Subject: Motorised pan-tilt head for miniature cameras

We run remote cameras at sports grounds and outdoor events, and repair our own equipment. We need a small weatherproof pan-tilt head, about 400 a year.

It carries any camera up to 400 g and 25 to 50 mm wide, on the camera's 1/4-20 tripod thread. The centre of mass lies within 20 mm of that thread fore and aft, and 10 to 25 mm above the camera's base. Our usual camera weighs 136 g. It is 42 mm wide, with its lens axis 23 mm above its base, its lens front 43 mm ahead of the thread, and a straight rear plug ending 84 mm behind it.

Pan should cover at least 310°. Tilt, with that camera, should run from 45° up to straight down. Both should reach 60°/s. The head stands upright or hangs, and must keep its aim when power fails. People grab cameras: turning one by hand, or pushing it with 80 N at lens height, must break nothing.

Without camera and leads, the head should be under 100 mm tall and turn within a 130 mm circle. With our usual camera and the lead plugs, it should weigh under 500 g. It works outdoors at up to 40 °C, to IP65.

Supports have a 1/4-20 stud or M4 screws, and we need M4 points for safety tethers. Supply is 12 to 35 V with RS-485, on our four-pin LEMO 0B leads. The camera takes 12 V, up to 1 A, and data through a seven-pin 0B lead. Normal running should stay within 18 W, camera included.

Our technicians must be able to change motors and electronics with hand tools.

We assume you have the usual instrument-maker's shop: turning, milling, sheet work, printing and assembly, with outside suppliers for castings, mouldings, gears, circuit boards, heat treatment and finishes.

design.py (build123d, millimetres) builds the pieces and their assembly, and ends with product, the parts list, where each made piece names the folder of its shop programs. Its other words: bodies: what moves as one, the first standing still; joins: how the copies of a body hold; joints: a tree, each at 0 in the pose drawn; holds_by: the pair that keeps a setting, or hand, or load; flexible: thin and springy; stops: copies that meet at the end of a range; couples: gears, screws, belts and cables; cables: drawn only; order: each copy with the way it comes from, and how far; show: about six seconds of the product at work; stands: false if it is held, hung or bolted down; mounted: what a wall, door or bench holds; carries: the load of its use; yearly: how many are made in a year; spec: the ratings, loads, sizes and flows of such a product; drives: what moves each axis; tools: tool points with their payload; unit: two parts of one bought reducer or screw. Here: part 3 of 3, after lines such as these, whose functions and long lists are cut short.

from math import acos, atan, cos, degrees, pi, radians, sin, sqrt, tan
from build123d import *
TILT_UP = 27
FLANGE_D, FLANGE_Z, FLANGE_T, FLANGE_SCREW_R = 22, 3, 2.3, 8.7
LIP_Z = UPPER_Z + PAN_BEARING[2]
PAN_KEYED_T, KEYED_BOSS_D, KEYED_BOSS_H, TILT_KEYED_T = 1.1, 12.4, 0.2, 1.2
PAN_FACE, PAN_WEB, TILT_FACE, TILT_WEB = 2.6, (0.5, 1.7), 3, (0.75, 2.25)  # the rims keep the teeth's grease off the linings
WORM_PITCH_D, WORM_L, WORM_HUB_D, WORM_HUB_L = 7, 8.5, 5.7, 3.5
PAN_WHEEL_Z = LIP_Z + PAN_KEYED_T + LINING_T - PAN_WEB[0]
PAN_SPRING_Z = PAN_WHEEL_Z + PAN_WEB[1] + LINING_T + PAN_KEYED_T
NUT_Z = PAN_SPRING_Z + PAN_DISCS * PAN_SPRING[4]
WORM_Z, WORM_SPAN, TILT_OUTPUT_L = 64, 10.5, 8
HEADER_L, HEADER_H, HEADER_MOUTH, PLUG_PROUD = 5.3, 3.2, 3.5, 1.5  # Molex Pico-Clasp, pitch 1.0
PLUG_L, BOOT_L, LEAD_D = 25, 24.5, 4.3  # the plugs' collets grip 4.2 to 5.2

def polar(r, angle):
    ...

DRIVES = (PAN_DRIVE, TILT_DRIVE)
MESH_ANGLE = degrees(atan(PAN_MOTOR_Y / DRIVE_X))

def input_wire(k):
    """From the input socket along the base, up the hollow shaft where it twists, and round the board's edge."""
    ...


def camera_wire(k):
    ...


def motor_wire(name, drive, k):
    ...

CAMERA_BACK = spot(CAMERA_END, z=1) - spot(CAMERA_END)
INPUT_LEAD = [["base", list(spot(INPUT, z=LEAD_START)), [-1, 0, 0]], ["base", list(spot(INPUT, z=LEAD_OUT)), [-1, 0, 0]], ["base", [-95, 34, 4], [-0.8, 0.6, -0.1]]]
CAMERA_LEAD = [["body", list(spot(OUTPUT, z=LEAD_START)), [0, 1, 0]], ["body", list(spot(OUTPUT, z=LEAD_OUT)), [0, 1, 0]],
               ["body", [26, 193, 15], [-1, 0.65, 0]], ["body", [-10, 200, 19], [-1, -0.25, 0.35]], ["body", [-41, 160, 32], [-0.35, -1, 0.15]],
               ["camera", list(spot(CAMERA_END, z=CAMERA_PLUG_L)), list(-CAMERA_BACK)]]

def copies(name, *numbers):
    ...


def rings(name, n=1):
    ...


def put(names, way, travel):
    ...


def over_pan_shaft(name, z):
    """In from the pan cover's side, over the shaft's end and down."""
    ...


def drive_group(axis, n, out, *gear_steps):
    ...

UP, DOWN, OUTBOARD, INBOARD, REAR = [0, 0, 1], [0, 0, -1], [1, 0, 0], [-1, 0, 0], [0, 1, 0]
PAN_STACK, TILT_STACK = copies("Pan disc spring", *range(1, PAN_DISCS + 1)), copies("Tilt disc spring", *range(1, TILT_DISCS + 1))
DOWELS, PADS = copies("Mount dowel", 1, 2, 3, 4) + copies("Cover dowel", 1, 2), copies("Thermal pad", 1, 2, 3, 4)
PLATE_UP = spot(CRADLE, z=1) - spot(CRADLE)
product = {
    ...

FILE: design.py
    # Rails: 12 to 35 V, 1.8 A at most, from the input socket by four wires through the pan shaft to J1, fuse F1 and diode D1;
    #   10 V, 2 A, from step-down converter U1, for the motors and the two rails below;
    #   12 V, 1 A, from step-up converter U9, by self-resetting fuse F2 (1.5 A), J2 and four wires to the camera socket;
    #   3.3 V, 60 mA, from regulator U2, for controller U3, preset memory U8, transceivers U6 (input) and U7 (camera), encoders and LED.
    # Data: both RS-485 pairs are clamped at their headers, by D6 (input) and D7 (camera).
    # Pan motor: bridge U4, limited to 0.22 A; it and its encoder (inputs of U3) hang on the six wires of J3.
    # Tilt motor: bridge U5, limited to 0.33 A; it and its encoder (inputs of U3) hang on the six wires of J4.
    # Both bridges' shunts go to analogue inputs of U3, which halts a drive that has reached its clutch's torque, at a stop or an obstacle.
    # The encoders count from home, which the operator sets by a known view or at the ends of travel, and again after a clutch has slipped.
    # The head has no brake, fan or stop button: the worm holds the tilt, and U3 halts both bridges when data is lost.
    "cables": [
        {"d": LEAD_D, "finish": "black rubber", "through": INPUT_LEAD},
        {"d": LEAD_D, "finish": "black rubber", "through": CAMERA_LEAD},
        *[input_wire(k) for k in range(4)],
        *[camera_wire(k) for k in range(4)],
        *[motor_wire(name, drive, k) for name, drive in zip(("pan", "tilt"), DRIVES) for k in range(6)],
    ],
    # Gears and O-rings go in greased, the clutch linings dry, and the screws inside the housing and under the plate with thread-locker.
    # The polished worm is run in on its brass wheel under load before the clutch is set.
    "order": [
        {"put": ["Base-1"]},
        put("Input socket-1", INBOARD, 22),
        {"group": "spindle", "steps": [{"put": ["Pan shaft-1"]}, put("Flange O-ring-1", DOWN, 3)]},
        put("@spindle", UP, 12),
        put(copies("Flange screw", 1, 2, 3), DOWN, 8),
        {"group": "seal", "steps": [{"put": ["Seal cap-1"]}, put("Pan O-ring-1", DOWN, 4)]},
        {"group": "housing", "steps": [
            {"put": ["Body-1"]},
            put(["Mount dowel-3", *copies("Cover dowel", 1, 2)], OUTBOARD, 20),
            put("Stop pin-1", DOWN, 10),
            put(rings("Tilt bearing"), OUTBOARD, 18),
            put("Tilt O-ring-1", INBOARD, 30),
            put("Tilt gland-1", INBOARD, 30),
            put(rings("Pan bearing", 2), DOWN, 18),
            put("Bearing spacer-1", DOWN, 13),
            put(rings("Pan bearing", 1), DOWN, 8),
            put("Cap O-ring-1", DOWN, 4),
            put("@seal", DOWN, 5),
            put(copies("Seal cap screw", 1, 2, 3, 4), DOWN, 8)]},
        put("@housing", UP, 28),
        over_pan_shaft("Pan keyed washer-1", LIP_Z),
        over_pan_shaft("Friction washer-1", PAN_WHEEL_Z),
        over_pan_shaft("Pan wheel-1", PAN_WHEEL_Z),
        over_pan_shaft("Friction washer-2", PAN_WHEEL_Z + PAN_WEB[1]),
        over_pan_shaft("Pan keyed washer-2", PAN_SPRING_Z - PAN_KEYED_T),
        *[over_pan_shaft(disc, PAN_SPRING_Z) for disc in PAN_STACK],
        over_pan_shaft("Pan nut-1", NUT_Z),
        {"put": ["Grub screw-1"], "path": [[0, -5, 0], [-30, 0, 0]]},
        over_pan_shaft("Wire bush-1", FLANGE_Z - 1),
        put("Channel lid-1", DOWN, 5),  # after the input wires are threaded; their contacts then latch into the plug
        put("Camera socket-1", REAR, 22),
        drive_group("Pan", 1, DOWN, put("Pinion-1", DOWN, 20), put("Gear set screw-1", OUTBOARD, 8)),
        {"put": ["@pan drive"], "path": [[*polar(1.5, MESH_ANGLE), 0], [25, 0, 0]]},
        put(copies("Mount dowel", 1, 2), OUTBOARD, 20),
        {"group": "worm and bearing", "steps": [{"put": ["Worm-1"]}, put(rings("Lower worm bearing"), DOWN, 4)]},
        {"group": "worm unit", "steps": [
            {"put": ["Worm carrier-1"]},
            {"put": ["@worm and bearing"], "path": [[0, 0, WORM_SPAN - WORM_L], [12, 0, 0]]},
            put("Worm pivot-1", UP, 14),
            put(rings("Upper worm bearing"), UP, 6),
            put("Worm adjuster-1", UP, 4)]},  # run down until the worm has no end float
        drive_group("Tilt", 2, UP, put("@worm unit", UP, 10)),
        put("@tilt drive", OUTBOARD, 25),
        put("Mount dowel-4", OUTBOARD, 20),
        put(copies("Carrier screw", 1, 2), OUTBOARD, 20),
        put(copies("Mount screw", 1, 2), OUTBOARD, 20),
        put(copies("Standoff", 1, 2), OUTBOARD, 20),
        *[put(name, OUTBOARD, 30) for name in ("Tilt shaft-1", "Friction washer-3", "Tilt wheel-1", "Friction washer-4", "Tilt keyed washer-1", *TILT_STACK, "Tilt locknut-1")],
        {"group": "board", "steps": [{"put": ["Control board-1"]}, put(copies("Power header", 1, 2) + copies("Motor header", 1, 2), OUTBOARD, 5)]},
        put("@board", OUTBOARD, 12),
        put(copies("Board screw", 1, 2), OUTBOARD, 14),
        {"put": [*copies("Power plug", 1, 2), "Motor plug-2"], "path": [[0, 0, -HEADER_MOUTH - 0.2], [12, 0, 0]]},
        {"put": ["Motor plug-1"], "path": [[0, 0, HEADER_MOUTH + 0.2], [12, 0, 0]]},
        put(rings("Support bearing"), OUTBOARD, 6),
        {"group": "cover", "steps": [{"put": ["Main cover-1"]}, put("LED lens-1", OUTBOARD, 10), put("Gasket-1", INBOARD, 5), put(PADS, INBOARD, 8)]},
        put("@cover", OUTBOARD, 12),
        put(copies("Main cover screw", 1, 2, 3), OUTBOARD, 15),
        {"group": "hood", "steps": [{"put": ["Pan cover-1"]}, put("Post O-ring-1", DOWN, 6)]},
        put("@hood", [-1, 0, 1], 35),  # slantwise into its corner, so that neither face wipes its silicone off
        put("Pan cover screw-1", UP, 24),
        {"group": "carrier", "steps": [{"put": ["Tilt clamp-1"]}, put("Camera plate-1", list(-PLATE_UP), 5), put(copies("Plate screw", 1, 2), list(-PLATE_UP), 10)]},
        put("@carrier", INBOARD, 10),
        put("Pinch screw-1", list(CAMERA_BACK), 30),
        put(["Camera-1", "Camera lens-1", "Camera glass-1"], list(PLATE_UP), 40),
        put("Camera washer-1", list(-PLATE_UP), 4),
        put("Camera washer-2", list(-PLATE_UP), 4),
        put("Camera screw-1", list(-PLATE_UP), 12),
        put("Safety bolt-1", INBOARD, 10),
        put("Safety bolt-2", REAR, 10),
        {"group": "input lead", "steps": [{"put": ["Input plug-1"]}, put("Bend relief-1", INBOARD, 6)]},
        put("@input lead", INBOARD, 14),
        {"group": "camera lead", "steps": [{"put": ["Camera plug-1"]}, put("Bend relief-2", REAR, 6)]},
        put("@camera lead", REAR, 14),
        put("Camera end plug-1", list(CAMERA_BACK), 10),
    ],
    "show": [
        {"light": True, "seconds": 0.3},
        {"move": {"pan": -60, "tilt": -TILT_UP}, "seconds": 1},
        {"move": {"pan": 30, "tilt": -60}, "seconds": 1.5},
        {"move": {"pan": 120, "tilt": 10}, "seconds": 1.5},
        {"move": {"pan": 0, "tilt": 0}, "seconds": 2},
    ],
    "carries": [{"on": ["Camera plate-1"], "newtons": 4}],
    "stands": False,
    "mounted": ["Base-1"],
    "spec": {"grams": 460, "volts": 12, "watts": 18, "ip": 65, "mates": [["Base-1", "1/4-20"], ["Base-1", "M4"]]},
}
